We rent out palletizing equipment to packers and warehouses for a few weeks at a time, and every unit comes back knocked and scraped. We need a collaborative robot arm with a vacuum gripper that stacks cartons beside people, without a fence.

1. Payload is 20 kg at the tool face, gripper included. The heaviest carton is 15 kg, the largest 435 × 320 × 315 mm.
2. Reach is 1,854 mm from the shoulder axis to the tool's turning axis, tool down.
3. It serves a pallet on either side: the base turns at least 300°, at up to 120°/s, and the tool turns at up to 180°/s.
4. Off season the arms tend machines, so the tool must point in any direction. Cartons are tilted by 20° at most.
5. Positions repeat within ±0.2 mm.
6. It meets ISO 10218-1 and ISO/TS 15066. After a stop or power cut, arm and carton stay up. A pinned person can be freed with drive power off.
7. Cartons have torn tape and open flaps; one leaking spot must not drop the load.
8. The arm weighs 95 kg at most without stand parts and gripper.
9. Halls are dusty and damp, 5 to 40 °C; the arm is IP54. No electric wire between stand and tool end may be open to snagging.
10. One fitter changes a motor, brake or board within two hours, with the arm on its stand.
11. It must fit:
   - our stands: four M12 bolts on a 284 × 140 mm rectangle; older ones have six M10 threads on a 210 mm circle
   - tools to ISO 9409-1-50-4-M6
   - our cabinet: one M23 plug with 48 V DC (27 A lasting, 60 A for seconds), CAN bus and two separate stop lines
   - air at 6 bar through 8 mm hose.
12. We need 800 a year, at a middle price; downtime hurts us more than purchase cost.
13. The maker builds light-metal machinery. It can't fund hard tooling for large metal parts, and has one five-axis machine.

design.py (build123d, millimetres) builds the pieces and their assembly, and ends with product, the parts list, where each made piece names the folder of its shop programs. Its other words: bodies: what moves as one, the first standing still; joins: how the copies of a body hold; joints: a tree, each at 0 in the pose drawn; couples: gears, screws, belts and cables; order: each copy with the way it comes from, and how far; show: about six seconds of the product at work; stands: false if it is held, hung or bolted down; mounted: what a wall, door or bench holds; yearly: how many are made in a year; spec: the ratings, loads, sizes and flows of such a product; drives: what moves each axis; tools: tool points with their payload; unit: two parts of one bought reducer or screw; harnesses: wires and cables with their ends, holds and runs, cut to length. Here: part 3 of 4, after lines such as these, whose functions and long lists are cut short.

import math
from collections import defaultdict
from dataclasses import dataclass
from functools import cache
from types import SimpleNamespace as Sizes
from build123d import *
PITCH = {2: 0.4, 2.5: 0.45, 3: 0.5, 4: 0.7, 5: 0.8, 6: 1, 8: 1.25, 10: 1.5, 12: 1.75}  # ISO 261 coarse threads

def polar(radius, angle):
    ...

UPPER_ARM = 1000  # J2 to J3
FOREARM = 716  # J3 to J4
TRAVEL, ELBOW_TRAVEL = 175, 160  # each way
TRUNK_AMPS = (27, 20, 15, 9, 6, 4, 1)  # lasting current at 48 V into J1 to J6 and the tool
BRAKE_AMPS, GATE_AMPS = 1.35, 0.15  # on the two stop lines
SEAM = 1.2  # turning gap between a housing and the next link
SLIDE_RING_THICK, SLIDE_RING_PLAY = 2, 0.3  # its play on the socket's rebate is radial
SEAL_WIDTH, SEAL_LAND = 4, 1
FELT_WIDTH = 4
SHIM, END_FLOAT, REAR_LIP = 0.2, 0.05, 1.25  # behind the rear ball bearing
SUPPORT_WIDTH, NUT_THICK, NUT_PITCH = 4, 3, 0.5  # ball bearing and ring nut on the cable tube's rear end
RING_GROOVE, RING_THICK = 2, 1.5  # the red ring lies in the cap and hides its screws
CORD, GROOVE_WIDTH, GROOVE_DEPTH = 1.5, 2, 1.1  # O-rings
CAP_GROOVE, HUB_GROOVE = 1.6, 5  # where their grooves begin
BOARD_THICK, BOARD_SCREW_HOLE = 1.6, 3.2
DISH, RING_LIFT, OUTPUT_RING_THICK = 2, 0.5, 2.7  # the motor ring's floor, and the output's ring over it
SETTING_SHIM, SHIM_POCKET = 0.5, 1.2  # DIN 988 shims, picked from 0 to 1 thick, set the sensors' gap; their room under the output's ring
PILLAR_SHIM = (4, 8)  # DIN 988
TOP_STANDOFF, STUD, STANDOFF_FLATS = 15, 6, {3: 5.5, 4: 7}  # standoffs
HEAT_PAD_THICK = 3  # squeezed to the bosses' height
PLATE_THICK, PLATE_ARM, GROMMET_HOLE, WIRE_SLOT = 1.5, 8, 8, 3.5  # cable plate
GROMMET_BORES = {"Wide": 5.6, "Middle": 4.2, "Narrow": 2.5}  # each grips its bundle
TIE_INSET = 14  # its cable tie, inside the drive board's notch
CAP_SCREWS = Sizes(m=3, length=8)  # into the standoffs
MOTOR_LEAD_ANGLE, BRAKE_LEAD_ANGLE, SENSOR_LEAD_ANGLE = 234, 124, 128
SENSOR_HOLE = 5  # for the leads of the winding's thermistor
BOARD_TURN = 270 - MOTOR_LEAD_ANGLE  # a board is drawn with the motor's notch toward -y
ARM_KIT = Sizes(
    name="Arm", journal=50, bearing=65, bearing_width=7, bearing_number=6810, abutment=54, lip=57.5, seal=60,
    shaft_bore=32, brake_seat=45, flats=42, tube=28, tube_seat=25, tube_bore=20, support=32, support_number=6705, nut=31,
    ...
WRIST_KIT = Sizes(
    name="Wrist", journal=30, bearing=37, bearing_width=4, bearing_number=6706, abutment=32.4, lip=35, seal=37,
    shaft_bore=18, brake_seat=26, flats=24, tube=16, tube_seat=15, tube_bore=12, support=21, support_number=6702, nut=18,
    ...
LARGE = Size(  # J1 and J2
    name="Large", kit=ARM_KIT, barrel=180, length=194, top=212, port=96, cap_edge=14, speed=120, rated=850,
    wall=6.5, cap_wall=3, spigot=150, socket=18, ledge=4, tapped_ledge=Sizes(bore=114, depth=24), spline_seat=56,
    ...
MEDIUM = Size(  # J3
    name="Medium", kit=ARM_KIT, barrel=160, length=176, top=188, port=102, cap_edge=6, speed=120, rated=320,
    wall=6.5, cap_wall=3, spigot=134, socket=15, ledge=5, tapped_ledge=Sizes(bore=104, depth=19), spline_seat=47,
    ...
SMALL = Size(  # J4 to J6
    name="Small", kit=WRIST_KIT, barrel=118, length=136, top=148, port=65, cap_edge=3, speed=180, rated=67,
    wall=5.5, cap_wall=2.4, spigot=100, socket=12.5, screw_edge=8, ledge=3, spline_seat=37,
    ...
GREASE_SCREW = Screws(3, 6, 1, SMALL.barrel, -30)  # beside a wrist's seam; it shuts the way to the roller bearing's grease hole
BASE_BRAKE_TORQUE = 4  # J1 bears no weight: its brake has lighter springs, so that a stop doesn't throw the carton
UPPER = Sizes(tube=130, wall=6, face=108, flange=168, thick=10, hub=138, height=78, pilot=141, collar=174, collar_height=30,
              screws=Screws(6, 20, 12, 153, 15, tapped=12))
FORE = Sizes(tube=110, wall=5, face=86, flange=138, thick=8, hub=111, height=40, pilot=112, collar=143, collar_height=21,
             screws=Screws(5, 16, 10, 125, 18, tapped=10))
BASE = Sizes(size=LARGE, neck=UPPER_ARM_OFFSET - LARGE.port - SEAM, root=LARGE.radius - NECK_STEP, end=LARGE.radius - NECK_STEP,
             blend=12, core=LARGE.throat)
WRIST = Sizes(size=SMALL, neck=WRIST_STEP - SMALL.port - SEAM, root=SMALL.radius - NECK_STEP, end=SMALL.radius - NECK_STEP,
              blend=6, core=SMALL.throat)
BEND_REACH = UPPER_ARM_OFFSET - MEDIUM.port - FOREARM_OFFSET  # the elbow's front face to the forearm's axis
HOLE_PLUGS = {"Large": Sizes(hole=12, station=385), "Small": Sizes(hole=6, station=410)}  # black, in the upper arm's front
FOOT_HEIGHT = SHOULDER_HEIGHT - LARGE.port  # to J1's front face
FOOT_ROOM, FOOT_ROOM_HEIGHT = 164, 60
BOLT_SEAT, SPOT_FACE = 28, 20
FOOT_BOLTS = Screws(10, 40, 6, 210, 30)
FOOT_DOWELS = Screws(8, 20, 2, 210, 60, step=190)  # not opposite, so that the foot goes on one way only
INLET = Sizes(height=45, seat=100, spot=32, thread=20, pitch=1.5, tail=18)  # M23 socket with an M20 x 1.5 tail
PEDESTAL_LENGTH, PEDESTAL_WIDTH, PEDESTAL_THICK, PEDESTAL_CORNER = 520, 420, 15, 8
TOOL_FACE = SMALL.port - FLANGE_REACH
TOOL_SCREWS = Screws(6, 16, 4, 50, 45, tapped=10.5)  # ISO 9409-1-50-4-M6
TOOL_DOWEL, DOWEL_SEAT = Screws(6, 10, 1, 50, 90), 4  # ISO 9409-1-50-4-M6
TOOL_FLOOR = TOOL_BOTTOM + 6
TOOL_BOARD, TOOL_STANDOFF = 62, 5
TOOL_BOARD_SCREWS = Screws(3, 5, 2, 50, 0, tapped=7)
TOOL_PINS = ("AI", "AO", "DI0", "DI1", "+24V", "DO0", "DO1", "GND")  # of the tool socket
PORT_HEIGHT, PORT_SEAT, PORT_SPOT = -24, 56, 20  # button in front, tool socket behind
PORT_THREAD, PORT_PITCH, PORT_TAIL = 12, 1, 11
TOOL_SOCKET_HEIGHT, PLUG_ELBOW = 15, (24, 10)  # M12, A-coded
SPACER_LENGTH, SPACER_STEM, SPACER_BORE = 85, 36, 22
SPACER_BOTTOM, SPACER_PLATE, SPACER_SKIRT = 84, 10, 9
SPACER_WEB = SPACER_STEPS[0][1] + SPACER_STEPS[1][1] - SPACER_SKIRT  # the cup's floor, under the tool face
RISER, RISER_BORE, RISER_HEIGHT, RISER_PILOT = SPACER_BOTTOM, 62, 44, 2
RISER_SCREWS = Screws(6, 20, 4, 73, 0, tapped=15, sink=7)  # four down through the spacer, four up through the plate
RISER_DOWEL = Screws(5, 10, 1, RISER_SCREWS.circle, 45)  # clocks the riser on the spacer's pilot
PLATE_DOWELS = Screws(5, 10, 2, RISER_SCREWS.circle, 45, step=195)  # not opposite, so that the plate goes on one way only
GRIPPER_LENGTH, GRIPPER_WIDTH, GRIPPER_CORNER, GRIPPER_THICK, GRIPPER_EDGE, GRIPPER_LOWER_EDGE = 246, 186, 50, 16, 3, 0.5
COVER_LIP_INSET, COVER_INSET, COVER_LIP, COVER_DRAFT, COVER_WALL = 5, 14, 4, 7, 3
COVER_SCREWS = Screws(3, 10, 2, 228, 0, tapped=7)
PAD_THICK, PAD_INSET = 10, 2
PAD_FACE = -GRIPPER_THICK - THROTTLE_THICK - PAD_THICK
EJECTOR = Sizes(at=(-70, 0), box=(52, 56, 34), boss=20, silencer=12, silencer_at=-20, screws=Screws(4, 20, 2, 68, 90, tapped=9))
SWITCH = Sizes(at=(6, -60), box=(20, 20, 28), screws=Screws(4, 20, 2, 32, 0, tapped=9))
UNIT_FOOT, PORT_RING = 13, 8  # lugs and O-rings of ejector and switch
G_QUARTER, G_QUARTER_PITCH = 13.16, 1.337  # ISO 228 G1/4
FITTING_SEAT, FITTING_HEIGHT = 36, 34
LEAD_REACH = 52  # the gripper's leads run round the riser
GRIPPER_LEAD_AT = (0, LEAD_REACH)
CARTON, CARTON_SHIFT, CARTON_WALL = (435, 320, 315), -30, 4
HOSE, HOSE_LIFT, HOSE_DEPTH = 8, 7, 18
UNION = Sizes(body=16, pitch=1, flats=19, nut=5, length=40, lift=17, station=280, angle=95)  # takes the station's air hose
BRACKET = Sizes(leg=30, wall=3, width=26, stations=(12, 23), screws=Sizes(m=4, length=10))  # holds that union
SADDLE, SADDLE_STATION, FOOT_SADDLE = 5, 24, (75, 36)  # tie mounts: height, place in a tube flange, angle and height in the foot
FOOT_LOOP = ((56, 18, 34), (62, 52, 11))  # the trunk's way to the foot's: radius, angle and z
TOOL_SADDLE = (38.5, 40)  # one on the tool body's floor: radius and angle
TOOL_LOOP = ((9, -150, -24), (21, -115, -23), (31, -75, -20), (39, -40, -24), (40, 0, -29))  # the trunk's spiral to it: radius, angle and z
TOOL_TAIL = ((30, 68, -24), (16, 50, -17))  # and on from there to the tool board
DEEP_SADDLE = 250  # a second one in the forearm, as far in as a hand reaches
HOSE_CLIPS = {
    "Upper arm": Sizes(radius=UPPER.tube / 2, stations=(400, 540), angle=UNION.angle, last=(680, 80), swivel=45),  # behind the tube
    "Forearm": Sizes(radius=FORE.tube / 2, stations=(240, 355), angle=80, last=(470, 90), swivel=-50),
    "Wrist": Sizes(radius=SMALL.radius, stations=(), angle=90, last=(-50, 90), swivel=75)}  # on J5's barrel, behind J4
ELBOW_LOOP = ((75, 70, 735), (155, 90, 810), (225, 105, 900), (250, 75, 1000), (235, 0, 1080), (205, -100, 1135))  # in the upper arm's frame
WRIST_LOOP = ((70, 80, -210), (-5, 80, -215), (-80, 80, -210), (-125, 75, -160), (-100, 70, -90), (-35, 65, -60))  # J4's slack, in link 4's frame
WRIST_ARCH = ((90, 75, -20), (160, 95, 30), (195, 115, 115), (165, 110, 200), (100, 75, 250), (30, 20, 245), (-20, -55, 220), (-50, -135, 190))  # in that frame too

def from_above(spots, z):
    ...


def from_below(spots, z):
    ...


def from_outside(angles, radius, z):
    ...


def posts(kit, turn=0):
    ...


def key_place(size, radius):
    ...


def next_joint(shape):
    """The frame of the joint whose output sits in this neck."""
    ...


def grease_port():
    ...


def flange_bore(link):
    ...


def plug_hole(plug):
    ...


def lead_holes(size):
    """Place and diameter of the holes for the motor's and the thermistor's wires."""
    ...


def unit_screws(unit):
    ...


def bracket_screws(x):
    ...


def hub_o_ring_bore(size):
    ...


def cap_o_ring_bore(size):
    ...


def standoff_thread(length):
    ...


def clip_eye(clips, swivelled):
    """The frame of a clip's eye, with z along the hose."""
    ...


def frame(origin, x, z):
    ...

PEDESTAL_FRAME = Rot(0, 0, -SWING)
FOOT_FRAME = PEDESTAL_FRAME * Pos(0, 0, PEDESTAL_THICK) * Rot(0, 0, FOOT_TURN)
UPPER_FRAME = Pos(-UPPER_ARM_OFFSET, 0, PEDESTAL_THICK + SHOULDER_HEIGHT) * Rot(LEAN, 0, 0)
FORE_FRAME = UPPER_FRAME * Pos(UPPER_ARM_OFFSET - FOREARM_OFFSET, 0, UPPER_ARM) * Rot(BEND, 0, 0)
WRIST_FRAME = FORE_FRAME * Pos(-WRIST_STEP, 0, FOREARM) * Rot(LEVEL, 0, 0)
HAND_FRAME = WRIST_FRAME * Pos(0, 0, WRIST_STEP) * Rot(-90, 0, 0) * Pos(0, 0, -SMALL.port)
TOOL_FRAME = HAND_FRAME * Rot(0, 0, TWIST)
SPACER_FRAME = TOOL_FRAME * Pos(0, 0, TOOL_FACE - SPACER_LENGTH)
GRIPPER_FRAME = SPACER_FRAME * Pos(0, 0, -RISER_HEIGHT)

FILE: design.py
# Each joint: its housing's frame and link, and its output's frame and link.
J1 = Sizes(name="J1", size=LARGE, bush="Wide", link="link 1", driven="base", frame=Pos(0, 0, PEDESTAL_THICK + FOOT_HEIGHT) * Rot(0, 0, 180),
           output=FOOT_FRAME * Pos(0, 0, FOOT_HEIGHT))
J2 = Sizes(name="J2", size=LARGE, bush="Wide", link="upper arm", driven="link 1", frame=UPPER_FRAME * frame((LARGE.port, 0, 0), (0, 0, 1), (-1, 0, 0)),
           output=J1.frame * next_joint(BASE))
J3 = Sizes(name="J3", size=MEDIUM, bush="Middle", link="upper arm", driven="forearm", frame=UPPER_FRAME * frame((MEDIUM.port, 0, UPPER_ARM), (0, 0, -1), (-1, 0, 0)),
           output=FORE_FRAME * frame((-BEND_REACH, 0, 0), (0, 0, 1), (-1, 0, 0)))
J6 = Sizes(name="J6", size=SMALL, bush="Narrow", link="link 5", driven="tool", frame=HAND_FRAME * Rot(0, 0, 90), output=TOOL_FRAME)
J5 = Sizes(name="J5", size=SMALL, bush="Middle", link="link 4", driven="link 5", frame=WRIST_FRAME * frame((0, 0, SMALL.port), (1, 0, 0), (0, 0, -1)),
           output=J6.frame * next_joint(WRIST))
J4 = Sizes(name="J4", size=SMALL, bush="Middle", link="forearm", driven="link 4", frame=FORE_FRAME * frame((-SMALL.port, 0, FOREARM), (0, 0, -1), (1, 0, 0)),
           output=J5.frame * next_joint(WRIST))
JOINTS = (J1, J2, J3, J4, J5, J6)


def point(place, x=0, y=0, z=0):
    return [round(v, 3) for v in (place * Pos(x, y, z)).position]


def way(place, x=0, y=0, z=1):
    return [round(v, 6) for v in (place * Pos(x, y, z)).position - place.position]


# ================================================================ the list of pieces
PIECES, PLACES, BODIES, JOINS, HOSE_HOLDS = {}, defaultdict(list), defaultdict(list, base=[]), [], {}
WHITE, CAST, WROUGHT = "#f1f0ea paint", "aluminium A356", "aluminium 6061-T6"  # the foundry heat treats the castings to T6


def made(name, material, finish, **more):
    PIECES[name] = {"folder": name.lower().replace(" ", "_"), "material": material, "finish": finish, **more}


def bought(name, sold_as, material, finish, grams, **more):
    PIECES[name] = {"bought": sold_as, "material": material, "finish": finish, "grams": grams, **more}


def thread(d, start, end, spot=(0, 0), male=False, pitch=None):
    return {"male": male, "d": d, "pitch": pitch or PITCH[d], "from": [*spot, start], "to": [*spot, end]}


def list_brake(name, brake, torque):
    unit = f"spring-applied hollow-shaft brake {torque} N m, 48 V {brake.watts} W, {brake.outer} x {brake.height}"
    bought(f"{name} brake body", unit, "mild steel S235", "zinc steel", brake.grams[0])
    bought(f"{name} brake disc", unit, "steel hub, disc with linings", "blackened steel", brake.grams[1])


def list_size(size):
    name, roller, gear, motor = size.name, size.roller, size.gear, size.motor
    made(f"{name} output flange", size.flange_material, "blackened steel" if "steel" in size.flange_material else "aluminium")
    made(f"{name} cable tube", WROUGHT, "aluminium")
    made(f"{name} clamp ring", "steel C45", "blackened steel")
    made(f"{name} motor shaft", "steel C45", "steel")
    made(f"{name} gear shield", WROUGHT, "aluminium")
    made(f"{name} motor carrier", WROUGHT, "aluminium")
    made(f"{name} drive carrier", WROUGHT, "aluminium")
    made(f"{name} slide ring", "acetal (POM)", "black plastic")
    made(f"{name} seam band", "silicone", "#f1f0ea plastic")
    made(f"{name} cap", "PC-ABS V0", "#f1f0ea plastic")
    # The large and the small bearing are the stock sizes RU124G, counterbored from opposite sides, and RU66; the medium one, the motors and the brakes are made to order.
    unit = f"bolted crossed roller bearing {roller.bore} x {roller.outer} x {roller.width}, sealed, static {roller.kilonewtons} kN"
    bought(f"{name} roller outer ring", unit, "bearing steel", "ground steel", roller.grams[0])
    bought(f"{name} roller inner ring", unit, "bearing steel", "ground steel", roller.grams[1],
           threads=[thread(size.inner_screws.m, 0, roller.width, spot) for spot in size.inner_screws.spots if not size.bolted])
    # The gear sets are made to order too: catalogue teeth and ratings, with short cups, and rims and holes to this drawing.
    unit = (f"strain wave reducer, hollow cup component set {gear.size}, {gear.ratio} to 1, {gear.rated} N m at 2000 rpm, mean load to {gear.lasting} N m, "
            f"peak {gear.peak} N m; rim {gear.outer} with {size.gear_screws.count} holes, to order")
    bought(f"{name} circular spline", unit, "ductile iron", "grey steel", gear.grams[0])
    bought(f"{name} flexspline", unit, "alloy steel", "bright steel", gear.grams[1])
    bought(f"{name} wave generator", unit, "bearing steel", "bright steel", gear.grams[2])
    if size is SMALL:
        bought(f"{name} friction shim", f"diamond-coated friction shim for a size {gear.size} flexspline's boss, {size.friction_shim} thick, friction 0.4 or more",
               "spring steel", "nickel", 0.5)
    unit = (f"frameless torque motor {motor.outer} x {motor.stack}, bore {motor.bore}, {motor.torque} N m, peak {motor.peak} N m, "
            f"{motor.rpm} rpm rated, {motor.top_rpm} at most, 48 V {motor.watts} W, with thermistor")
    bought(f"{name} stator", unit, "laminated silicon steel", "steel", motor.grams[0])
    bought(f"{name} windings", unit, "copper, potted", "copper", motor.grams[1])
    bought(f"{name} rotor", unit, "steel ring with neodymium magnets", "nickel", motor.grams[2])
    list_brake(name, size.brake, size.brake.torque)
    PIECES[f"{name} hub O ring"] = {"bought": f"ORING {hub_o_ring_bore(size):g}x{CORD}"}
    PIECES[f"{name} cap O ring"] = {"bought": f"ORING {cap_o_ring_bore(size):g}x{CORD}"}


def list_kit(kit):
    name = kit.name
    made(f"{name} cable plate", "aluminium 5052-H32", "aluminium")
    made(f"{name} red ring", "PC-ABS V0", "#a82415 plastic")
    made(f"{name} encoder board", "FR4", "green")
    made(f"{name} drive board", "FR4", "green")
    unit = f"thin section ball bearing {kit.bearing_number}-2RS, {kit.journal} x {kit.bearing} x {kit.bearing_width}, clearance C3"  # the front one has both rings pressed
    bought(f"{name} bearing outer ring", unit, "bearing steel", "ground steel", kit.bearing_grams[0])
    bought(f"{name} bearing inner ring", unit, "bearing steel", "ground steel", kit.bearing_grams[1])
    bought(f"{name} shim", f"shim ring for a {kit.bearing} mm bearing bore, 0.1 to 0.4 thick as needed", "steel DC01", "steel", round(kit.bearing ** 3 / 250000, 1))
    bought(f"{name} ring shim", f"shim ring {kit.tube_seat} x {kit.ring_shim} x {SETTING_SHIM}, steel, DIN 988, or thinner or thicker as gauged", "steel DC01", "steel",
           round((kit.ring_shim ** 2 - kit.tube_seat ** 2) / 325, 1))
    unit = f"thin section ball bearing {kit.support_number}-2RS, {kit.tube_seat} x {kit.support} x {SUPPORT_WIDTH}"
    bought(f"{name} support outer ring", unit, "bearing steel", "ground steel", kit.support_grams[0])
    bought(f"{name} support inner ring", unit, "bearing steel", "ground steel", kit.support_grams[1])
    bought(f"{name} ring nut", f"slotted round nut M{kit.tube_seat} x {NUT_PITCH}, {kit.nut} x {NUT_THICK}", "stainless steel 303", "steel", round(kit.nut ** 2 / 180, 1),
           threads=[thread(kit.tube_seat, 0, NUT_THICK, pitch=NUT_PITCH)])
    bought(f"{name} heat pad", f"self-adhesive insulating thermal gap pad {kit.heat_pad[0]} x {kit.heat_pad[1]} x {HEAT_PAD_THICK}", "silicone", "#7fa6c9 plastic",
           round(math.prod(kit.heat_pad) / 140, 1))
    bought(f"{name} felt ring", f"soft felt sealing ring {kit.tube} x {kit.felt} x {FELT_WIDTH}", "felt", "white felt", kit.tube / 60)
    bought(f"{name} shaft seal", f"rotary shaft seal {kit.journal} x {kit.seal} x {SEAL_WIDTH}, nbr", "rubber NBR", "black rubber", kit.journal / 10)
    bought(f"{name} wire guide", f"push-in cable bush for a {kit.tube_seat} mm hole, bore {kit.tube_bore}", "TPE", "black rubber", kit.tube_bore / 10)
    bought(f"{name} lead bush", f"push-in cable bush for a {kit.lead_hole} mm hole", "TPE", "black rubber", 0.2)
    for side, code, grams in zip(("motor", "output"), (kit.motor_code, kit.output_code), kit.ring_grams):
        bought(f"{name} {side} encoder ring", f"axial magnetic encoder ring {code.outer} on its hub, nonius, {code.pairs} pairs of {code.pole} mm poles, absolute {code.bits} bit",
               "stainless steel 430", "blackened steel", grams)


def list_others():
    for name in ("Foot", "Base housing", "Shoulder housing", "Elbow housing", "Root bend", "Forearm housing", "Wrist housing"):
        made(name, CAST, WHITE)
    for name in ("Upper arm flange", "Upper arm tube", "Forearm flange", "Forearm tube", "Gripper plate"):
        made(name, WROUGHT, WHITE)
    made("Pedestal top", "mild steel S235", "#2e3033 paint")
    made("Shoulder collar", "rubber EPDM", "#55595a plastic")
    made("Elbow collar", "rubber EPDM", "#55595a plastic")
    made("Tool seam band", "silicone", "#a4a8b2 plastic", folder="small_seam_band")
    made("Tool body", WROUGHT, "aluminium")
    made("Tool board", "FR4", "green")
    made("Spacer", WROUGHT, "#24272e anodised")
    made("Gripper riser", WROUGHT, "aluminium")
    made("Gripper cover", "ABS", "#ecebe0 plastic")
    made("Throttle sheet", "PET", "white plastic")
    made("Suction pad", "foam", "#d8d6cc foam")
    made("Air inlet bracket", "aluminium 6063-T6", WHITE)
    list_brake("Base", LARGE.brake, BASE_BRAKE_TORQUE)
    bought("Pillar shim", f"shim ring {PILLAR_SHIM[0]} x {PILLAR_SHIM[1]} x {SETTING_SHIM}, steel, DIN 988, or thinner or thicker as gauged", "steel DC01", "steel", 0.15)
    bought("Sensor lead bush", f"push-in cable bush for a {SENSOR_HOLE} mm hole", "TPE", "black rubber", 0.1)
    for name, bore in GROMMET_BORES.items():
        bought(f"{name} grommet", f"split rubber cable bush, gripping, bore {bore}, hole 8, wall 1.5", "rubber", "black rubber", 0.4)
    for name, plug in HOLE_PLUGS.items():
        bought(f"{name} hole plug", f"push-in rubber blanking plug for a {plug.hole} mm hole", "rubber EPDM", "black rubber", round(plug.hole ** 2 / 130, 1))
    bought("Cover grommet", "split rubber cable bush, gripping, bore 5, hole 8, wall 3", "rubber", "black rubber", 0.5)
    bought("Stacking header", "pin header 2 x 4, 1.27 mm, surface mount", "PA6", "black plastic", 0.2)
    bought("Stacking socket", "pin socket 2 x 4, 1.27 mm, surface mount", "PA6", "black plastic", 0.2)
    bought("Base socket", "circular connector M23, 8 pins, hybrid panel socket with leads, earth pin bonded to its shell, 60 V, 30 A", "brass", "nickel", 70,
           threads=[thread(INLET.thread, -INLET.tail, 0, male=True, pitch=INLET.pitch)])
    tail = thread(PORT_THREAD, -PORT_TAIL, 0, male=True, pitch=PORT_PITCH)
    bought("Tool socket", "screw-in sensor socket M12, A-coded, 8 pins, M12 x 1 tail, 30 V, 2 A", "brass", "nickel", 14,
           threads=[tail, thread(12, TOOL_SOCKET_HEIGHT, TOOL_SOCKET_HEIGHT / 2, pitch=1)])
    bought("Tool plug", "field-wireable elbow sensor plug M12, A-coded, 8 pins, free coupling screw, 30 V, 2 A", "TPU", "black plastic", 18, threads=[thread(12, 0, -6, male=True, pitch=1)])
    bought("Teach button", "panel push button 12 mm, momentary, 2 A", "aluminium", "black plastic", 8, threads=[tail])
    bought("Ejector", "compact vacuum ejector with filter, check valve and silencer, 6 bar, 180 l/min; solenoid valves 24 V 1 W: suction normally open, blow-off normally shut",
           "aluminium", "grey plastic", 240, threads=[thread(G_QUARTER, FITTING_SEAT, FITTING_SEAT - 9, pitch=G_QUARTER_PITCH)])
    bought("Vacuum switch", "vacuum sensor with display, 24 V, PNP output, manifold mount", "PBT", "black plastic", 25)
    bought("Hose fitting", f"rotary push-in air fitting, G1/4, for {HOSE} mm hose", "brass", "black plastic", 48,
           threads=[thread(G_QUARTER, 0, -7, male=True, pitch=G_QUARTER_PITCH)])
    bought("Air inlet", f"push-in bulkhead union for {HOSE} mm hose, M{UNION.body} x {UNION.pitch}", "brass", "nickel", 38,
           threads=[thread(UNION.body, 0, UNION.length / 2, male=True, pitch=UNION.pitch)])
    bought("Air inlet nut", f"thin bulkhead nut M{UNION.body} x {UNION.pitch}", "brass", "nickel", 5, threads=[thread(UNION.body, 0, UNION.nut, pitch=UNION.pitch)])
    for name, clips in HOSE_CLIPS.items():
        sold_as = f"self-adhesive hose clip {HOSE} mm, for {2 * clips.radius:g} mm tube"
        if clips.stations:
            bought(f"{name} hose clip", sold_as, "PA6", "white plastic", 2)
        bought(f"{name} swivel clip", f"{sold_as}, with a swivel that locks", "PA6", "white plastic", 2)
    for name in ("Foot", "Upper arm", "Forearm", "Forearm tube"):
        bought(f"{name} tie mount", f"self-adhesive cable tie mount 14 x 18, its pad bent to the {name.lower()}", "PA6", "white plastic", 1)
    for name in ("Tool", "Gripper"):
        bought(f"{name} tie mount", "self-adhesive cable tie mount 14 x 18", "PA6", "white plastic", 1)
    bought("Carton", "corrugated carton 435 x 320 x 315, empty", "card", "#a9814f paint", 450, prop=True)
    PIECES["Port O ring"] = {"bought": f"ORING {PORT_RING}x{CORD}"}


# ================================================================ copies, joins and the order of assembly
# Cap screws are grade 12.9, the others 10.9. Screws and standoffs go in with medium thread lock, but for the screws
#   through the plastic caps and the gripper's cover, which it would crack: these have a nylon patch and go in dry.
STANDARDS = {"Cap": "ISO4762", "Sunk": "ISO10642", "Button": "ISO7380"}


def copy(name, body, place):
    """Sets one more copy of a piece on a body, and gives its name."""
    PLACES[name].append(place)
    BODIES[body].append(f"{name}-{len(PLACES[name])}")
    return BODIES[body][-1]


def put(copies, direction=None, travel=None):
    step = {"put": [copies] if isinstance(copies, str) else copies}
    return {**step, "from": direction, "travel": travel} if direction else step


def stretched_on(name):
    return {"put": [name], "in_place": "opened"}


def group(name, steps, direction, travel):
    return [{"group": name, "steps": steps}, put(f"@{name}", direction, travel)]


def screwed(screws, body, base, places, kind="Cap"):
    """The step that drives parallel screws."""
    name = f"{kind} screw M{screws.m}x{screws.length}"
    PIECES[name] = {"bought": f"{STANDARDS[kind]} M{screws.m}x{screws.length}", "finish": "blackened steel"}
    return put([copy(name, body, base * place) for place in places], way(base * places[0]), screws.length + 1)


def sideways(step, base, place, lift=3):
    """Where something stands over its hole, a piece comes from outside and then goes down."""
    outward = Vector(place.position.X, place.position.Y).normalized().rotate(Axis.Z, 25) * 50
    return {"put": step["put"], "path": [way(base * place, z=step["travel"] + lift), way(base, *outward)]}


def screwed_sideways(screws, body, base, places, kind="Cap"):
    return [sideways(screwed(screws, body, base, [place], kind), base, place) for place in places]


def dowels(pins, body, places, into):
    """Plain pins, m6 in H7, pressed into one piece; the next piece slips over them."""
    name = f"Dowel {pins.m}x{pins.length}"
    PIECES[name] = {"bought": f"ISO2338 {pins.m}x{pins.length}"}
    copies = [copy(name, body, place) for place in places]
    JOINS.extend([pin, into, "press"] for pin in copies)
    return put(copies, way(places[0]), 2 * pins.length)


def pillars(length, body, base, spots, z, m=3):
    name, (metal, grade) = f"Standoff M{m}x{length}", ("brass", "") if m == 3 else ("steel", ", precision grade, length within 0.02")
    bought(name, f"male-female hexagon standoff M{m} x {length} + {STUD}, {STANDOFF_FLATS[m]} across flats, {metal}{grade}", metal, metal,
           round(STANDOFF_FLATS[m] ** 2 * length / 140, 1), threads=[thread(m, 0, -STUD, male=True), thread(m, length, length - standoff_thread(length))])
    return put([copy(name, body, base * place) for place in from_above(spots, z)], way(base), 2 * STUD)


def build_motor(joint):
    """Shield, shaft, wave generator, carrier and brake, as they go together on the bench."""
    size, kit, at, link, spin = joint.size, joint.size.kit, joint.frame, joint.link, f"{joint.name} rotor"
    rear, front, clear = way(at), way(at, z=-1), size.length
    shield, carrier = (copy(f"{size.name} {name}", link, at) for name in ("gear shield", "motor carrier"))
    joint.brake, disc = (copy(f"{'Base' if joint is J1 else size.name} brake {name}", body, at) for name, body in (("body", link), ("disc", spin)))
    joint.stator, joint.windings = (copy(f"{size.name} {name}", link, at) for name in ("stator", "windings"))
    shaft, joint.rotor, joint.cam = (copy(f"{size.name} {name}", spin, at) for name in ("motor shaft", "rotor", "wave generator"))
    bushes = {copy(f"{name} lead bush", link, at * place): way(at * place) for name, (place, _) in zip((kit.name, "Sensor"), lead_holes(size))}
    seal = copy(f"{kit.name} shaft seal", link, at * Pos(0, 0, size.gear_end))
    code_ring = copy(f"{kit.name} motor encoder ring", spin, at * Pos(0, 0, size.shaft_end))
    bearings = [[copy(f"{kit.name} bearing outer ring", link, at * Pos(0, 0, z)), copy(f"{kit.name} bearing inner ring", spin, at * Pos(0, 0, z))]
                for z in (size.front_bearing, size.rear_bearing)]
    JOINS.extend([[joint.stator, carrier, "glue"], [joint.rotor, shaft, "glue"], [seal, shield, "press"], *([bush, carrier, "press"] for bush in bushes)])
    JOINS.extend([[bearings[0][0], shield, "press"], *([inner, shaft, "press"] for _, inner in bearings)])
    return [
        put(shaft), put(joint.rotor, rear, clear), put(bearings[0], front, clear), put(bearings[1], rear, clear),
        *group(f"{joint.name} shield", [put(shield), put(seal, front, 20)], front, clear),
        put(joint.cam, front, 20), screwed(size.cam_screws, spin, at, from_below(size.cam_screws.spots, size.spline_seat)),
        *group(f"{joint.name} carrier", [put(carrier), put([joint.stator, joint.windings], front, clear), *(put(bush, out, 10) for bush, out in bushes.items()),
                                         put(copy(f"{kit.name} shim", link, at * Pos(0, 0, size.rear_lip - SHIM)), front, clear)], rear, clear),
        put([joint.brake, disc], rear, 40), screwed(size.brake_screws, link, at, from_above(size.brake_screws.spots, size.brake_end - size.brake_screws.sink)),
        put(code_ring, rear, 20), screwed(kit.ring_screws, spin, at, from_above(kit.ring_screws.spots, size.shaft_end + DISH), "Sunk"),
        put([copy("Pillar shim", link, at * place) for place in from_above(size.deck_screws.spots, size.post_foot)], rear, size.post),
        pillars(size.post, link, at, size.deck_screws.spots, size.post_foot + SETTING_SHIM, size.deck_screws.m)]


def build_electronics(joint):
    """The output's encoder ring, the drive carrier with the encoder board under it, the tube's bearing and nut, and the drive board."""
    size, kit, at, out, link = joint.size, joint.size.kit, joint.frame, joint.output, joint.link
    rear, front, clear = way(at), way(at, z=-1), size.length / 2
    joint.boards = at * Rot(0, 0, -BOARD_TURN)
    stack = joint.boards * Pos(-kit.stack_circle / 2, 0)
    reader = copy(f"{kit.name} encoder board", link, joint.boards * Pos(0, 0, size.encoder_board))
    header = copy("Stacking header", link, stack * Pos(0, 0, size.encoder_board + BOARD_THICK))
    socket = copy("Stacking socket", link, stack * Pos(0, 0, size.drive_board))
    joint.board = copy(f"{kit.name} drive board", link, joint.boards * Pos(0, 0, size.drive_board))
    bearing = [copy(f"{kit.name} support {name} ring", body, base * Pos(0, 0, size.support)) for name, body, base in (("outer", link, at), ("inner", joint.driven, out))]
    carrier, pad = copy(f"{size.name} drive carrier", link, at), copy(f"{kit.name} heat pad", link, joint.boards * Pos(0, kit.heat_pad_at, size.deck_top))
    JOINS.extend([[header, reader, "solder"], [socket, joint.board, "solder"], [pad, carrier, "glue"]])
    deck = [put(carrier), *group(f"{joint.name} encoder board", [put(reader), put(header, rear, 10)], front, 20),
            screwed(kit.reader_screws, link, joint.boards, from_below(kit.reader_screws.spots, size.encoder_board), "Button")]
    return [
        put(copy(f"{kit.name} ring shim", joint.driven, out * Pos(0, 0, size.ring_seat)), rear, clear),
        put(copy(f"{kit.name} output encoder ring", joint.driven, out * Pos(0, 0, size.output_ring)), rear, clear),
        *group(f"{joint.name} drive carrier", deck, rear, clear), screwed(size.deck_screws, link, at, from_above(size.deck_screws.spots, size.deck_top), "Sunk"),
        put(bearing, rear, clear), put(copy(f"{kit.name} ring nut", joint.driven, out * Pos(0, 0, size.support + SUPPORT_WIDTH)), rear, clear),
        put(pad, rear, clear), *group(f"{joint.name} drive board", [put(joint.board), put(socket, front, 10)], rear, clear),
        pillars(kit.plate_standoff, link, at, posts(kit), size.drive_top)]


def fit_bearing(joint):
    """The crossed roller bearing, from the housing's front."""
    size, at = joint.size, joint.frame
    rings = [copy(f"{size.name} roller outer ring", joint.link, at), copy(f"{size.name} roller inner ring", joint.driven, joint.output)]
    return [put(rings, way(at, z=-1), 40), screwed(size.outer_screws, joint.link, at, from_below(size.outer_screws.spots, size.outer_screws.sink))]


def fit_output(joint, side):
    """The output flange with its tube, guide and O-ring, from the rear (1) or the front (-1)."""
    size, out, driven = joint.size, joint.output, joint.driven
    joint.flange, joint.tube = (copy(f"{size.name} {name}", driven, out) for name in ("output flange", "cable tube"))
    cord = copy(f"{size.name} hub O ring", driven, out * Pos(0, 0, HUB_GROOVE + GROOVE_WIDTH / 2))
    guide = copy(f"{size.kit.name} wire guide", driven, out * Pos(0, 0, size.face))
    JOINS.extend([[joint.tube, joint.flange, "glue"], [guide, joint.flange, "press"]])
    pins = dowels(size.cup_pins, driven, [out * place for place in from_above(size.cup_pins.spots, size.hub_top - size.cup_pin_depth)], joint.flange)
    steps = [put(joint.flange), pins, put(joint.tube, way(out), size.top), put(guide, way(out, z=-1), 10), stretched_on(cord)]
    return group(f"{joint.name} output", steps, way(out, z=side), size.top)


def fit_drive(joint):
    """Gear, motor and electronics, from the housing's rear.

    The gear is greased and its pilot gets liquid gasket; the rims of shield and carriers get heat paste."""
    size, at, out, link, driven = joint.size, joint.frame, joint.output, joint.link, joint.driven
    rear, clear, boss_top = way(at), size.top, size.boss_seat + size.gear.boss_height
    joint.cup, spline = copy(f"{size.name} flexspline", driven, out), copy(f"{size.name} circular spline", link, at)
    felt = copy(f"{size.kit.name} felt ring", driven, out * Pos(0, 0, size.spline_seat + 1))
    JOINS.append([felt, joint.tube, "glue"])
    foil = [put(copy(f"{size.name} friction shim", driven, out * Pos(0, 0, size.hub_top)), rear, clear)] if size is SMALL else []
    return [
        *foil, put(joint.cup, rear, clear), put(copy(f"{size.name} clamp ring", driven, out * Pos(0, 0, boss_top)), rear, clear),
        screwed(size.cup_screws, driven, out, from_above(size.cup_screws.spots, boss_top + size.gear.clamp)),
        put(felt, rear, clear), put(spline, rear, clear),
        *group(f"{joint.name} motor", build_motor(joint), rear, clear),
        screwed(size.gear_screws, link, at, from_above(size.gear_screws.spots, size.post_foot)), *build_electronics(joint)]


def prepare_socket(joint):
    """The pin that clocks the joint, and the slide ring."""
    size, pin, out = joint.size, joint.size.key_pin, joint.output
    places = from_above(pin.spots, size.face - pin.length / 2) if size.bolted else key_place(size, size.pin_tip)
    joint.slide_ring = copy(f"{size.name} slide ring", joint.driven, out * Pos(0, 0, -SLIDE_RING_THICK))
    return [dowels(pin, joint.driven, [out * place for place in places], joint.socket), put(joint.slide_ring, way(out), 10)]


def fit_band(joint):
    band = copy("Tool seam band" if joint is J6 else f"{joint.size.name} seam band", joint.driven, joint.output)
    JOINS.extend([[band, joint.socket, "press"], [band, joint.slide_ring, "press"]])
    return stretched_on(band)


def bolt_output(joint):
    """An arm joint's output is bolted into its link first, while the screws lie open to a straight driver."""
    screws = joint.size.flange_screws
    return [*prepare_socket(joint), fit_band(joint), *fit_output(joint, 1), screwed(screws, joint.driven, joint.output, from_above(screws.spots, -SEAM - screws.sink))]


def close_arm_joint(joint):
    """The bearing's inner ring is screwed to the output through the empty housing, and the drive follows."""
    size, screws = joint.size, joint.size.inner_screws
    return [screwed(screws, joint.driven, joint.output, from_above(screws.spots, size.roller.width - screws.sink)), *fit_drive(joint)]


def mount_joint(joint, casting, socket):
    """A housing with its bearing goes over the output that stands on the link before it."""
    joint.socket = socket
    return [*bolt_output(joint), *group(joint.name, [put(casting), *fit_bearing(joint)], way(joint.frame), joint.size.top), *close_arm_joint(joint)]


def build_wrist_joint(joint):
    """A wrist joint is finished aside, with its output."""
    size, screws = joint.size, joint.size.inner_screws
    return [*fit_bearing(joint), *fit_output(joint, -1), screwed(screws, joint.driven, joint.output, from_below(screws.spots, size.face + screws.sink)),
            screwed(GREASE_SCREW, joint.link, joint.frame, grease_port(), "Sunk"), *fit_drive(joint)]


def close_seam(joint):
    """A wrist socket's set screws, tightened crosswise, and the band over them; its rib is pushed in under the slide ring."""
    size, screws = joint.size, joint.size.socket_screws
    name, places = f"Set screw M{screws.m}x{screws.length}", [joint.output * place for place in from_outside(screws.angles, size.screw_tip, size.screw_line)]
    bought(name, f"cone point set screw ISO 4027 M{screws.m} x {screws.length}, 45H", "alloy steel", "blackened steel", round(screws.m ** 2 * screws.length / 280, 1),
           threads=[thread(screws.m, 3 * screws.m / 8, screws.length, male=True)])
    half = len(places) // 2
    crosswise = [place for pair in zip(places[:half], places[half:]) for place in pair]
    return [*(put(copy(name, joint.driven, place), way(place), 2 * screws.length) for place in crosswise), fit_band(joint)]


def stick_tie_mount(name, body, place, on, depth=90):
    mount = copy(f"{name} tie mount", body, place)
    JOINS.append([mount, on, "glue"])
    return {"put": [mount], "path": [way(place, -10, 0, 0), way(place, z=-depth)]}


def weld_link(name, link, body, base, casting):
    """Flange, tube and far housing are TIG welded in a jig and blended; then the housing's seats are bored true to the flange, and the link is painted."""
    flange = copy(f"{name} flange", body, base * Pos(0, 0, link.face))
    tube = copy(f"{name} tube", body, base * Pos(0, 0, link.face + link.height))
    JOINS.extend([[flange, tube, "weld"], [tube, casting, "weld"]])
    deep = [stick_tie_mount("Forearm tube", body, base * Pos(0, 0, link.face + DEEP_SADDLE), tube, DEEP_SADDLE + 20)] if link is FORE else []
    return [put(casting), put(tube, way(base, z=-1), 30), put(flange, way(base, z=-1), 30), *deep,
            stick_tie_mount(name, body, base * Pos(0, 0, link.face + SADDLE_STATION) * Rot(0, 0, 180 * (link is UPPER)), flange)]


def bolt_link(name, link, body, base, collar_name):
    sleeve = copy(collar_name, body, base * Pos(0, 0, link.face))
    JOINS.append([sleeve, f"{name} flange-1", "press"])
    return [*screwed_sideways(link.screws, body, base, from_above(link.screws.spots, link.face + link.thick)), stretched_on(sleeve)]


def build_base():
    up = way(FOOT_FRAME)
    plate, foot = copy("Pedestal top", "base", PEDESTAL_FRAME), copy("Foot", "base", FOOT_FRAME)
    pins = dowels(FOOT_DOWELS, "base", [FOOT_FRAME * place for place in from_above(FOOT_DOWELS.spots, -FOOT_DOWELS.length / 2)], plate)
    mount = stick_tie_mount("Foot", "base", FOOT_FRAME * Rot(0, 0, FOOT_SADDLE[0]) * Pos(0, 0, FOOT_SADDLE[1]), foot)
    return [
        put(plate), pins, *group("foot", [put(foot), mount], up, 30),
        screwed(FOOT_BOLTS, "base", FOOT_FRAME, from_above(FOOT_BOLTS.spots, BOLT_SEAT)),
        put(copy("Base socket", "base", INLET_FRAME), way(INLET_FRAME), 40)]


def build_arm():
    """J1, J2, the upper arm with J3, the root bend, and the forearm with J4."""
    base, shoulder = copy("Base housing", J1.link, J1.frame), copy("Shoulder housing", J2.link, J2.frame)
    elbow, first_wrist = copy("Elbow housing", J3.link, J3.frame), copy("Forearm housing", J4.link, J4.frame)
    J3.socket = copy("Root bend", "forearm", J3.output)
    return [
        *mount_joint(J1, base, "Foot-1"), *mount_joint(J2, shoulder, base),
        *group("J3", [*weld_link("Upper arm", UPPER, "upper arm", UPPER_FRAME, elbow), *fit_bearing(J3),
                      *group("root bend", [put(J3.socket), *bolt_output(J3)], way(J3.frame, z=-1), MEDIUM.top), *close_arm_joint(J3)], way(UPPER_FRAME), 20),
        *bolt_link("Upper arm", UPPER, "upper arm", UPPER_FRAME, "Shoulder collar"),
        *group("J4", weld_link("Forearm", FORE, "forearm", FORE_FRAME, first_wrist) + build_wrist_joint(J4), way(FORE_FRAME), 20),
        *bolt_link("Forearm", FORE, "forearm", FORE_FRAME, "Elbow collar")]


def build_wrist(joint, before):
    """A wrist joint goes by its neck onto the output of the joint before it."""
    before.socket = copy("Wrist housing", joint.link, joint.frame)
    return [*group(joint.name, [put(before.socket), *prepare_socket(before), *build_wrist_joint(joint)], way(before.frame, z=-1), 30), *close_seam(before)]


def build_tool():
    up, board = way(TOOL_FRAME), TOOL_FLOOR + TOOL_STANDOFF
    J6.socket, mount = copy("Tool body", "tool", TOOL_FRAME), copy("Tool tie mount", "tool", TOOL_SADDLE_FRAME)
    JOINS.append([mount, J6.socket, "glue"])
    steps = [
        put(J6.socket), put(mount, up, 50), pillars(TOOL_STANDOFF, "tool", TOOL_FRAME, TOOL_BOARD_SCREWS.spots, TOOL_FLOOR),
        put(copy("Tool board", "tool", TOOL_FRAME * Pos(0, 0, board)), up, 50),
        screwed(TOOL_BOARD_SCREWS, "tool", TOOL_FRAME, from_above(TOOL_BOARD_SCREWS.spots, board + BOARD_THICK), "Button"),
        put(copy("Tool socket", "tool", TOOL_SOCKET_FRAME), way(TOOL_SOCKET_FRAME), 20),
        put(copy("Teach button", "tool", BUTTON_FRAME), way(BUTTON_FRAME), 20), *prepare_socket(J6)]
    return [*group("tool end", steps, way(TOOL_FRAME, z=-1), 30), *close_seam(J6)]


def close_cap(joint):
    """The cable plate goes round the threaded trunk, and the cap over it."""
    size, at, link = joint.size, joint.frame, joint.link
    joint.plate, joint.grommet = (copy(name, link, at * Pos(0, 0, size.cable_plate)) for name in (f"{size.kit.name} cable plate", f"{joint.bush} grommet"))
    cord = copy(f"{size.name} cap O ring", link, at * Pos(0, 0, size.length + CAP_GROOVE + GROOVE_WIDTH / 2))
    lid, trim = copy(f"{size.name} cap", link, at), copy(f"{size.kit.name} red ring", link, at * Pos(0, 0, size.top - RING_GROOVE))
    JOINS.append([trim, lid, "glue"])  # peelable tape, which seals the screws' holes and is renewed at each service; the gate's mark lies over the pry notch
    return [*group(f"{joint.name} cable plate", [put(joint.plate), put(joint.grommet, way(at), 10)], way(at), size.length / 2),
            *(sideways(pillars(TOP_STANDOFF, link, at, [spot], size.cable_plate + PLATE_THICK), at, Pos(spot), TOP_STANDOFF) for spot in posts(size.kit)),
            stretched_on(cord), put(lid, way(at), 30),
            *screwed_sideways(CAP_SCREWS, link, at, from_above(posts(size.kit), size.cap_screw), "Button"), put(trim, way(at), 10)]

def build_gripper():
    """Spacer and riser are joined on the bench and screwed to the tool face through the riser's bore; plate and pad follow from below."""
    at, up, down = GRIPPER_FRAME, way(GRIPPER_FRAME), way(GRIPPER_FRAME, z=-1)
    plate, riser, cover = (copy(f"Gripper {name}", "tool", at) for name in ("plate", "riser", "cover"))
    spacer, mount = copy("Spacer", "tool", SPACER_FRAME), copy("Gripper tie mount", "tool", at * Pos(LEAD_REACH, 0))
    sheet, pad = copy("Throttle sheet", "tool", at * Pos(0, 0, PAD_FACE + PAD_THICK)), copy("Suction pad", "tool", at * Pos(0, 0, PAD_FACE))
    JOINS.extend([[pad, sheet, "glue"], [sheet, plate, "glue"], [mount, plate, "glue"]])  # the sheet by peelable transfer tape
    stem = [put(riser), dowels(RISER_DOWEL, "tool", [SPACER_FRAME * place for place in from_above(RISER_DOWEL.spots, -RISER_DOWEL.length / 2)], riser),
            put(spacer, up, 20), *screwed_sideways(RISER_SCREWS, "tool", SPACER_FRAME, from_above(RISER_SCREWS.spots, SPACER_PLATE))]
    steps = [put(plate), dowels(PLATE_DOWELS, "tool", [at * place for place in from_above(PLATE_DOWELS.spots, -PLATE_DOWELS.length / 2)], plate), put(mount, up, 10),
             put([copy("Port O ring", "tool", at * Pos(*unit.at, 0.6)) for unit in (EJECTOR, SWITCH)], up, 10)]
    for name, unit in (("Ejector", EJECTOR), ("Vacuum switch", SWITCH)):
        steps += [put(copy(name, "tool", at * Pos(*unit.at)), up, 20), screwed(unit.screws, "tool", at, from_above(unit_screws(unit), UNIT_FOOT))]
    bush = copy("Cover grommet", "tool", at * Pos(*GRIPPER_LEAD_AT, RISER_HEIGHT - 0.2 - COVER_WALL))
    steps += [
        put(copy("Hose fitting", "tool", FITTING_FRAME), up, 20), *group("gripper cover", [put(cover), put(bush, up, 10)], up, 80),
        screwed(COVER_SCREWS, "tool", at, from_above(COVER_SCREWS.spots, COVER_LIP), "Button")]
    return [
        dowels(TOOL_DOWEL, "tool", [TOOL_FRAME * place for place in from_below(TOOL_DOWEL.spots, TOOL_FACE - DOWEL_SEAT + TOOL_DOWEL.length)], "Tool body-1"),
        *group("spacer", stem, down, 20),
        {**screwed(TOOL_SCREWS, "tool", TOOL_FRAME, from_below(TOOL_SCREWS.spots, TOOL_FACE - SPACER_WEB)), "travel": SPACER_LENGTH + RISER_HEIGHT + TOOL_SCREWS.length},
        *group("gripper", steps, down, 2 * RISER_HEIGHT), screwed(RISER_SCREWS, "tool", at, from_below(RISER_SCREWS.spots, RISER_SCREWS.sink - GRIPPER_THICK)),
        *group("pad", [put(sheet), put(pad, down, 20)], down, 20), put(copy("Tool plug", "tool", PLUG_FRAME), way(PLUG_FRAME), 20)]


def stick_clips(name, body, base, on):
    """A link's hose clips, in the hose's order; each one's eye is noted as a hold."""
    clips, steps = HOSE_CLIPS[name], []
    for k, (station, angle) in enumerate([*((z, clips.angle) for z in clips.stations), clips.last], 1):
        place, swivelled = base * Rot(0, 0, angle) * Pos(0, 0, station), k > len(clips.stations)
        clip, eye = copy(f"{name} {'swivel' if swivelled else 'hose'} clip", body, place), place * clip_eye(clips, swivelled)
        JOINS.append([clip, on, "glue"])
        HOSE_HOLDS[f"{name} {k}"] = {"by": clip, "at": point(eye), "along": way(eye)}
        steps.append(put(clip, way(place, 1, 0, 0), 20))
    return steps


def plug_upper_arm():
    places = {name: PLACES["Upper arm tube"][0] * plug_hole(plug) for name, plug in HOLE_PLUGS.items()}
    plugs = {copy(f"{name} hole plug", "upper arm", place): way(place) for name, place in places.items()}
    JOINS.extend([plug, "Upper arm tube-1", "press"] for plug in plugs)
    return [put(plug, out, 20) for plug, out in plugs.items()]


def fit_air_inlet():
    return [put(copy("Air inlet bracket", "upper arm", BRACKET_FRAME), way(BRACKET_FRAME, 1, 0, 0), 20),
            screwed(BRACKET.screws, "upper arm", BRACKET_FRAME, bracket_screws(BRACKET.wall), "Button"),
            put(copy("Air inlet", "upper arm", UNION_FRAME), way(UNION_FRAME, z=-1), UNION.length),
            put(copy("Air inlet nut", "upper arm", UNION_FRAME * Pos(0, 0, BRACKET.wall)), way(UNION_FRAME), UNION.length)]


BRACKET_FRAME = UPPER_FRAME * Rot(0, 0, UNION.angle) * Pos(UPPER.tube / 2, 0, UNION.station)
UNION_FRAME = BRACKET_FRAME * Pos(UNION.lift, 0)
INLET_FRAME = FOOT_FRAME * from_outside([0], INLET.seat, INLET.height)[0]
TOOL_SOCKET_FRAME, BUTTON_FRAME = (TOOL_FRAME * place for place in from_outside([90, 270], PORT_SEAT, PORT_HEIGHT))
TOOL_SADDLE_FRAME = TOOL_FRAME * Rot(0, 0, TOOL_SADDLE[1]) * Pos(TOOL_SADDLE[0], 0, TOOL_FLOOR)
PLUG_FRAME = TOOL_SOCKET_FRAME * Pos(0, 0, TOOL_SOCKET_HEIGHT)
FITTING_FRAME = GRIPPER_FRAME * Pos(*EJECTOR.at, FITTING_SEAT)
CARTON_FRAME = GRIPPER_FRAME * Pos(CARTON_SHIFT, 0, PAD_FACE - CARTON[2] / 2)

for joint_size in (LARGE, MEDIUM, SMALL):
    list_size(joint_size)
for joint_kit in (ARM_KIT, WRIST_KIT):
    list_kit(joint_kit)
list_others()

ORDER = [
    *build_base(), *build_arm(), *build_wrist(J5, J4), *build_wrist(J6, J5), *build_tool(),
    *(step for joint in JOINTS for step in close_cap(joint)), *build_gripper(), *plug_upper_arm(), *fit_air_inlet(),
    *stick_clips("Upper arm", "upper arm", UPPER_FRAME, "Upper arm tube-1"), *stick_clips("Forearm", "forearm", FORE_FRAME, "Forearm tube-1"),
    *stick_clips("Wrist", "link 4", WRIST_FRAME, J4.socket),
    put(copy("Carton", "tool", CARTON_FRAME), [0, 0, -1], 20)]


# ================================================================ wiring
# Rails: 48 V, 27 A (60 A for seconds) from the cabinet through the base socket, and from drive board to drive board as far as the tool board. Each drive
#   makes 5 V for its encoders and 3.3 V for its controller; the tool board makes 24 V for the gripper, 1.5 A behind a resettable 2 A fuse.
# Each step down in wire size has its guard: the cabinet's 27 A breaker the AWG12 as far as J3, a plug-in 15 A blade fuse at J3's outlet (plug J9) the wrist's
#   PTFE AWG16 (15.6 A) and XT30 plugs (15 A), and a 2 A fuse at J6's outlet the tool's AWG24. The base socket's shell earths the foot.
#   The wrist's lasting 9 A is 60 % of its fuse, and all three axes lifting their worst loads at full speed draw 11 A with the tool. All three at their
#   rating draw 18.5 A, for the 2 s that their travel lasts at most; at 123 % the fuse holds for minutes.
# Each motor hangs on its drive's bridge (J5), its thermistor on J8 and its brake on J6; both encoders come through the stacking connector (J7).
#   Power, bus and stop lines come through the hollow shaft to J1 and J3, and through the side neck to J2 and J4.
# The teach button, the ejector's suction (DO0) and blow-off (DO1) valves and the vacuum switch (DI0) hang on the tool board.
# The stop button, its safety relay, the contactors and the braking resistor are in the cabinet. The relay feeds two 48 V lines, each fused at 2 A and
#   pulse-tested there, which the motors cannot feed back into. STOP_A is the brake coils' only supply. STOP_B is the only supply of the gate drivers' 12 V,
#   which also holds a second switch in each coil's return. Either line alone closes all brakes, whatever the controllers do, and the bridges
#   die with STOP_B. The open suction valve keeps the vacuum.
# Freeing a person takes no drive power. STOP_A also feeds each controller through a diode, so with the motor rail's contactors open the cabinet's
#   hold-to-run release (from its battery in a power cut) raises both stop lines and opens one chosen brake; shorted windings let a loaded axis sink slowly.
#   If a drive or the bus is dead, the button on that drive, under the cap, opens its brake on STOP_A alone for as long as it is held; the arm is propped first.
TRUNK_GAUGES = (12, 12, 12, 16, 16, 16, 24)
KEYING = "by family: power XT60 or XT30, bus JST PH, the tool's outlet Micro-Fit; a board's two like sockets are in parallel, pin for pin"
MOTOR_GAUGES = {"Large": 10, "Medium": 14, "Small": 20}
# On the wrist's drive board: power and bus from the shaft, power and bus from the neck, the brake, the thermistor and the fused outlet.
PLUGS = {"J1": (7, 29), "J3": (11, 40), "J2": (35, 2), "J4": (44, 2), "J6": (-33, 29), "J8": (-39, 4), "J9": (41, -11)}
MOTOR_PLUG_INSET = 6
LUG_TERMINAL = Sizes(pitch=10, side=7, height=10)  # the arm's motors are screwed on with ring lugs
LUG_LOOP = ((54, 30), (36, 26), (28, 13))  # the elbow motor's wires: radius, and height over the board
CUT_LENGTHS = {  # free lengths of each harness's runs
    "Trunk 1": (130, 325, 60, 80), "Trunk 2": (345, 50, 65, 60, 80), "Trunk 3": (125, 885, 50, 65, 50, 65), "Trunk 4": (375, 228, 400, 80, 80, 42, 50),
    "Trunk 5": (235, 47, 55, 42, 50), "Trunk 6": (235, 47, 55, 42, 50), "Trunk 7": (270, 60, 60),
    "Large motor": (70,), "Medium motor": (140,), "Small motor": (95,), "Large brake": (110,), "Medium brake": (110,), "Small brake": (85,),
    "Large thermistor": (125,), "Medium thermistor": (120,), "Small thermistor": (90,),
    "Tool socket leads": (27,), "Button leads": (26,), "Gripper cable": (100, 16.5, 75, 90, 85),
    "Air hose": (119, 140, 147, 735, 115, 122, 495, 795)}


def plug_spot(kit, ref):
    return (0, MOTOR_PLUG_INSET - kit.notch / 2) if ref == "J5" else tuple(v * kit.board / WRIST_KIT.board for v in PLUGS[ref])


def over_plug(joint, ref, start):
    """Two points of an arch under the cap, from a spot of the joint's frame to a plug."""
    size = joint.size
    plug = Vector(plug_spot(size.kit, ref)).rotate(Axis.Z, -BOARD_TURN)
    top = size.top - size.cap_wall - 4 if ref in ("J1", "J2", "J5", "J9") else size.cable_plate + 11
    return [point(joint.frame, *tuple(Vector(start) + (plug - Vector(start)) * share)[:2], top) for share in (0.3, 0.8)]


def board_end(joint, refs, hold, spot, lead_in, after=None):
    """One end of a trunk section: its plugs, their hold, and the points that lead to it. A single plug carries both power and bus."""
    plugs = dict(zip((f"{joint.name} power", f"{joint.name} bus"), refs))
    later = {"after": after} if after else {}
    return Sizes(
        hold=joint.name, holds={joint.name: {**hold, "after": f"@{joint.name} cable plate"}}, way=lead_in, plugs=list(plugs), fused=refs[0] == "J9",
        ends={name: {"board": joint.board, "ref": ref, "keyed": KEYING, **later} for name, ref in plugs.items()},
        runs=[[joint.name, *over_plug(joint, ref, spot), name] for name, ref in plugs.items()])


def through_shaft(joint, after, refs=("J1", "J3")):
    """Its plugs are pushed through the cable tube one by one as the output goes into its socket."""
    size, at = joint.size, joint.frame
    hold = {"by": joint.grommet, "at": point(at, z=size.cable_plate + PLATE_THICK / 2), "along": way(at)}
    return board_end(joint, refs, hold, (0, 0), [point(at, z=size.face - 4), point(at, z=size.gear_end)], after)


def through_neck(joint, after=None):
    size, at, notch = joint.size, joint.frame, joint.size.kit.notch / 2
    tie, lying = notch - TIE_INSET, size.cable_plate + PLATE_THICK + 3
    hold = {"tie": joint.plate, "at": point(at, tie, 0, lying), "along": way(at, -1, 0, 0)}
    return board_end(joint, ("J2", "J4"), hold, (tie - 12, 0), [point(at, notch + 6.5, 0, z) for z in (size.brake_end + 4, size.drive_top)], after)


def round_axis(place, spots):
    return [point(place, *polar(radius, angle), z) for radius, angle, z in spots]


def at_base_socket():
    """The socket comes with its leads, and is screwed in and tied while the foot is open."""
    tail = {"on": "Base socket-1", "by": "lead", "at": point(INLET_FRAME, z=-INLET.tail), "out": way(INLET_FRAME, z=-1), "row": way(INLET_FRAME, 0, 1, 0), "pitch": 3}
    return Sizes(hold="inlet", holds={}, way=round_axis(FOOT_FRAME, reversed(FOOT_LOOP)), plugs=["inlet"], fused=False, ends={"inlet": tail}, runs=[])


def at_tool_board():
    """Below the cable tube the trunk winds half a turn round the axis to a tie, so that J6's twist never reaches the plug."""
    tie = {"tie": "Tool tie mount-1", "at": point(TOOL_SADDLE_FRAME, z=SADDLE + 2), "along": way(TOOL_SADDLE_FRAME, 0, 1, 0)}
    return Sizes(hold="tool tie", holds={"tool tie": tie}, way=round_axis(TOOL_FRAME, TOOL_LOOP), plugs=["tool"],
                 ends={"tool": {"board": "Tool board-1", "ref": "J1"}}, runs=[["tool tie", *round_axis(TOOL_FRAME, TOOL_TAIL), "tool"]])


def harness(name, after, ends, runs, like=None, **more):
    """Each run has one free length, which is set in behind its first end."""
    runs = [[run[0], length, *run[1:]] for run, length in zip(runs, CUT_LENGTHS[like or name])]
    return {"name": name, "after": after, "ends": ends, "runs": runs, **more}


def signal_pin(end, k):
    """Bus and stop lines count from pin 1 of their own plug, or follow the power's two pins."""
    return k + 2 * (len(end.plugs) == 1)


def trunk(k, after, near, far, mounts=()):
    """Red and black for power, a jacketed twisted pair for the bus, and the stop lines, from one board to the next; all are fine-stranded for torsion."""
    power, amps, supply = f"AWG{TRUNK_GAUGES[k]} PTFE flex", TRUNK_AMPS[k], "FUSED_48V>+48V" if near.fused else "+48V"
    wires = [[net, f"{near.plugs[0]}.{pin}", f"{far.plugs[0]}.{pin}", f"{power} {colour}", amps] for net, pin, colour in ((supply, 2, "red"), ("GND", 1, "black"))]
    if far.plugs != ["tool"]:
        wires += [[net, *(f"{end.plugs[-1]}.{signal_pin(end, pin)}" for end in (near, far)), f"AWG24 PTFE flex {colour}", load]
                  for net, pin, colour, load in (("STOP_A", 3, "yellow", BRAKE_AMPS), ("STOP_B", 4, "orange", GATE_AMPS))]
    bus = {"kind": "2x0.08 twisted pair torsion cable", "d": 1.6, "from": near.plugs[-1], "to": far.plugs[-1],
           "cores": [[net, *(str(signal_pin(end, pin)) for end in (near, far)), colour, 0.05] for net, pin, colour in (("CAN_H", 1, "white"), ("CAN_L", 2, "blue"))]}
    holds, first, last = near.holds | far.holds, [near.hold, *reversed(near.way)], [*far.way, far.hold]
    for mount, wall in mounts:
        place = PLACES[f"{mount} tie mount"][0]
        holds[mount] = {"tie": f"{mount} tie mount-1", "at": point(place, wall - SADDLE - 3.5), "along": way(place)}
    stations = [first, *([mount] for mount, _ in mounts), last]
    runs = [a + b for a, b in zip(stations, stations[1:])]
    section = harness(f"Trunk {k + 1}", after, near.ends | far.ends, runs + near.runs + far.runs, holds=holds, wires=wires, cables=[bus])
    for n in range(1, len(runs)) if k else ():  # along the link tubes
        section["runs"][n] = {"via": section["runs"][n], "cover": "braid"}
    return section


def unit_leads(joint, name, unit, ref, angle, radius, z, wires):
    """A motor's, thermistor's or brake's own wires, up through their notch to the drive."""
    size, at, rising = joint.size, joint.frame, polar(joint.size.land / 2 - 5, angle)
    outward, across = way(at, *polar(1, angle), 0), way(at, *polar(1, angle + 90), 0)
    ends = {"unit": {"on": unit, "by": "lead", "at": point(at, *polar(radius, angle), z), "out": outward, "row": across},
            "drive": {"board": joint.board, "ref": ref, "fitted_in_place": unit == joint.windings}}
    arch = [point(at, *rising, size.cable_plate), *over_plug(joint, ref, rising)]
    if name == "motor" and size is LARGE:  # straight lugs of the size 5.5-3
        ends["drive"], arch = {**ends["drive"], "by": "ring M3", "mm2": 6, "out": outward, "row": way(at)}, []
    elif name == "motor" and size is MEDIUM:  # in the narrower barrel the lugs point inward, and the wires loop over them
        ends["drive"].update(by="ring M3", out=way(at, *polar(-1, angle), 0), row=way(at))
        arch[1:] = [point(at, *polar(r, angle), size.drive_top + height) for r, height in LUG_LOOP]
    return harness(f"{joint.name} {name}", f"@{joint.name} drive board", ends, [["unit", point(at, *rising, size.brake_end + 4), *arch, "drive"]], f"{size.name} {name}",
                   wires=[[net, f"unit.{k}", f"drive.{k}", *rest] for k, (net, *rest) in enumerate(wires, 1)])


def joint_leads(joint):
    size, motor, coil = joint.size, joint.size.motor, round(joint.size.brake.watts / 48, 2)
    phases = [(net, f"AWG{MOTOR_GAUGES[size.name]} PTFE {colour}", motor.amps) for net, colour in zip("UVW", ("yellow", "green", "blue"))]
    return [unit_leads(joint, "motor", joint.windings, "J5", MOTOR_LEAD_ANGLE, motor.outer / 2 - motor.rim, size.motor_leads, phases),
            unit_leads(joint, "thermistor", joint.windings, "J8", SENSOR_LEAD_ANGLE, motor.outer / 2 - motor.rim, lead_holes(size)[1][0].position.Z,
                       [("MOTOR_HEAT", "AWG28 PTFE white", 0.01), ("GND", "AWG28 PTFE white", 0.01)]),
            unit_leads(joint, "brake", joint.brake, "J6", BRAKE_LEAD_ANGLE, size.brake.outer / 2, size.brake_end - 3,
                       [("STOP_A", "AWG26 PTFE red", coil), ("BRAKE", "AWG26 PTFE black", coil)])]


def tool_leads(name, unit, at, ref, nets):
    ends = {"unit": {"on": unit, "by": "lead", "at": point(at, z=-PORT_TAIL), "out": way(at, z=-1), "row": way(at, 0, 1, 0), "pitch": 1.1},
            "board": {"board": "Tool board-1", "ref": ref, "fitted_in_place": True}}
    colours = ("white", "brown", "green", "yellow", "grey", "pink", "blue", "red")  # DIN 47100
    wires = [[net, f"unit.{k}", f"board.{k}", f"AWG26 PTFE {colour}", 1.5 if net in ("+24V", "GND") and ref == "J2" else 0.1]
             for k, (net, colour) in enumerate(zip(nets, colours), 1)]
    return harness(name, unit, ends, [["unit", point(at, -9, 0, -PORT_TAIL - 13), "board"]], wires=wires)


def gripper_cable():
    at, reach = GRIPPER_FRAME, LEAD_REACH
    ends = {"plug": {"on": "Tool socket-1", "drawn": "Tool plug-1", "by": "M12 8", "after": "Tool plug-1", "fitted_in_place": True,
                     "at": point(PLUG_FRAME, PLUG_ELBOW[0], 0, PLUG_ELBOW[1]), "out": way(PLUG_FRAME, 1, 0, 0)},
            "jacket": {"by": "strip", "body": "tool", "at": point(at, *GRIPPER_LEAD_AT, 26), "along": way(at, z=-1)},
            "valve": {"on": "Ejector-1", "by": "lead", "at": point(at, EJECTOR.at[0] + 14, EJECTOR.box[1] / 2, 18), "out": way(at, 0, 1, 0)},
            "switch": {"on": "Vacuum switch-1", "by": "lead", "at": point(at, SWITCH.at[0] + SWITCH.box[0] / 2, SWITCH.at[1], 23), "out": way(at, 1, 0, 0)}}
    cores = {"+24V": "brown", "GND": "blue", "DI0": "black", "DO0": "white", "DO1": "grey"}
    leads = (("+24V", "valve.1"), ("DO0", "valve.2"), ("DO1", "valve.3"), ("+24V", "switch.1"), ("GND", "switch.2"), ("DI0", "switch.3"))
    pin = lambda net: str(TOOL_PINS.index(net) + 1)
    return harness(
        "Gripper cable", "Hose fitting-1", ends,
        [["plug", "bush"], ["bush", "jacket"], ["jacket", point(at, -25, reach, 14), "valve"],
         ["jacket", point(at, *polar(reach, 50), 14), "mount"], ["mount", point(at, *polar(reach, -40), 14), "switch"]],
        holds={"bush": {"by": "Cover grommet-1", "after": "@gripper cover", "at": point(at, *GRIPPER_LEAD_AT, RISER_HEIGHT - COVER_WALL / 2), "along": way(at, z=-1)},
               "mount": {"tie": "Gripper tie mount-1", "at": point(at, reach, 0, SADDLE + 3), "along": way(at, 0, -1, 0)}},
        cables=[{"kind": "5x0.25 cable", "d": 5.2, "from": "plug", "to": "jacket", "cores": [[net, pin(net), pin(net), colour, 0.1] for net, colour in cores.items()]}],
        wires=[[net, f"jacket.{pin(net)}", to, f"0.25 mm2 {cores[net]}", 0.05] for net, to in leads])


def air_hose():
    """From the inlet along both tubes, round the elbow and over the wrist. The station's own hose, like the cabinet's cable, is left out.

    It is held on both sides of J4, so a loop behind the wrist takes that joint's travel, and the arch only that of J5 and J6."""
    ends = {"supply": {"on": "Air inlet-1", "by": "fitting", "at": point(UNION_FRAME, z=UNION.length / 2 - HOSE_DEPTH), "out": way(UNION_FRAME)},
            "ejector": {"on": "Hose fitting-1", "by": "fitting", "at": point(FITTING_FRAME, z=FITTING_HEIGHT - HOSE_DEPTH), "out": way(FITTING_FRAME)}}
    loops = {to: [point(base, *spot) for spot in spots]
             for to, base, spots in (("Forearm 1", UPPER_FRAME, ELBOW_LOOP), ("Wrist 1", WRIST_FRAME, WRIST_LOOP), ("ejector", WRIST_FRAME, WRIST_ARCH))}
    stations = ["supply", *HOSE_HOLDS, "ejector"]
    return harness("Air hose", "Wrist swivel clip-1", ends, [[a, *loops.get(b, ()), b] for a, b in zip(stations, stations[1:])], holds=HOSE_HOLDS,
                   cables=[{"kind": "white PU air hose", "d": HOSE, "from": "supply", "to": "ejector"}])


HARNESSES = [
    trunk(0, "Base socket-1", at_base_socket(), through_shaft(J1, "@J1 drive board"), [("Foot", FOOT_ROOM / 2)]),
    trunk(1, "@J1 drive board", through_neck(J1), through_shaft(J2, "@J2 drive board")),
    trunk(2, "Upper arm tie mount-1", through_neck(J2, "@J3"), through_neck(J3, "@J3"), [("Upper arm", flange_bore(UPPER))]),
    trunk(3, "Forearm tie mount-1", through_shaft(J3, "@J4", ("J9", "J3")), through_neck(J4, "@J4"),
          [("Forearm", flange_bore(FORE)), ("Forearm tube", FORE.tube / 2 - FORE.wall)]),
    trunk(4, "@J5 drive board", through_shaft(J4, "@J5"), through_neck(J5)),
    trunk(5, "@J6 drive board", through_shaft(J5, "@J6"), through_neck(J6)),
    trunk(6, "Tool board-1", through_shaft(J6, "@tool end", ("J9",)), at_tool_board()),
    *(leads for joint in JOINTS for leads in joint_leads(joint)),
    tool_leads("Tool socket leads", "Tool socket-1", TOOL_SOCKET_FRAME, "J2", TOOL_PINS),
    tool_leads("Button leads", "Teach button-1", BUTTON_FRAME, "J3", ("TEACH", "GND")),
    gripper_cable(), air_hose()]


def hinge(joint, on, moves, axis, pose, travel=TRAVEL):
    return {"name": joint.name, "type": "hinge", "on": on, "moves": moves, "at": point(joint.frame, z=joint.size.port), "axis": axis,
            "range": [-travel - pose, travel - pose]}


AIR_OUTLET = point(GRIPPER_FRAME, EJECTOR.at[0] + EJECTOR.silencer_at, 0, RISER_HEIGHT + 12)
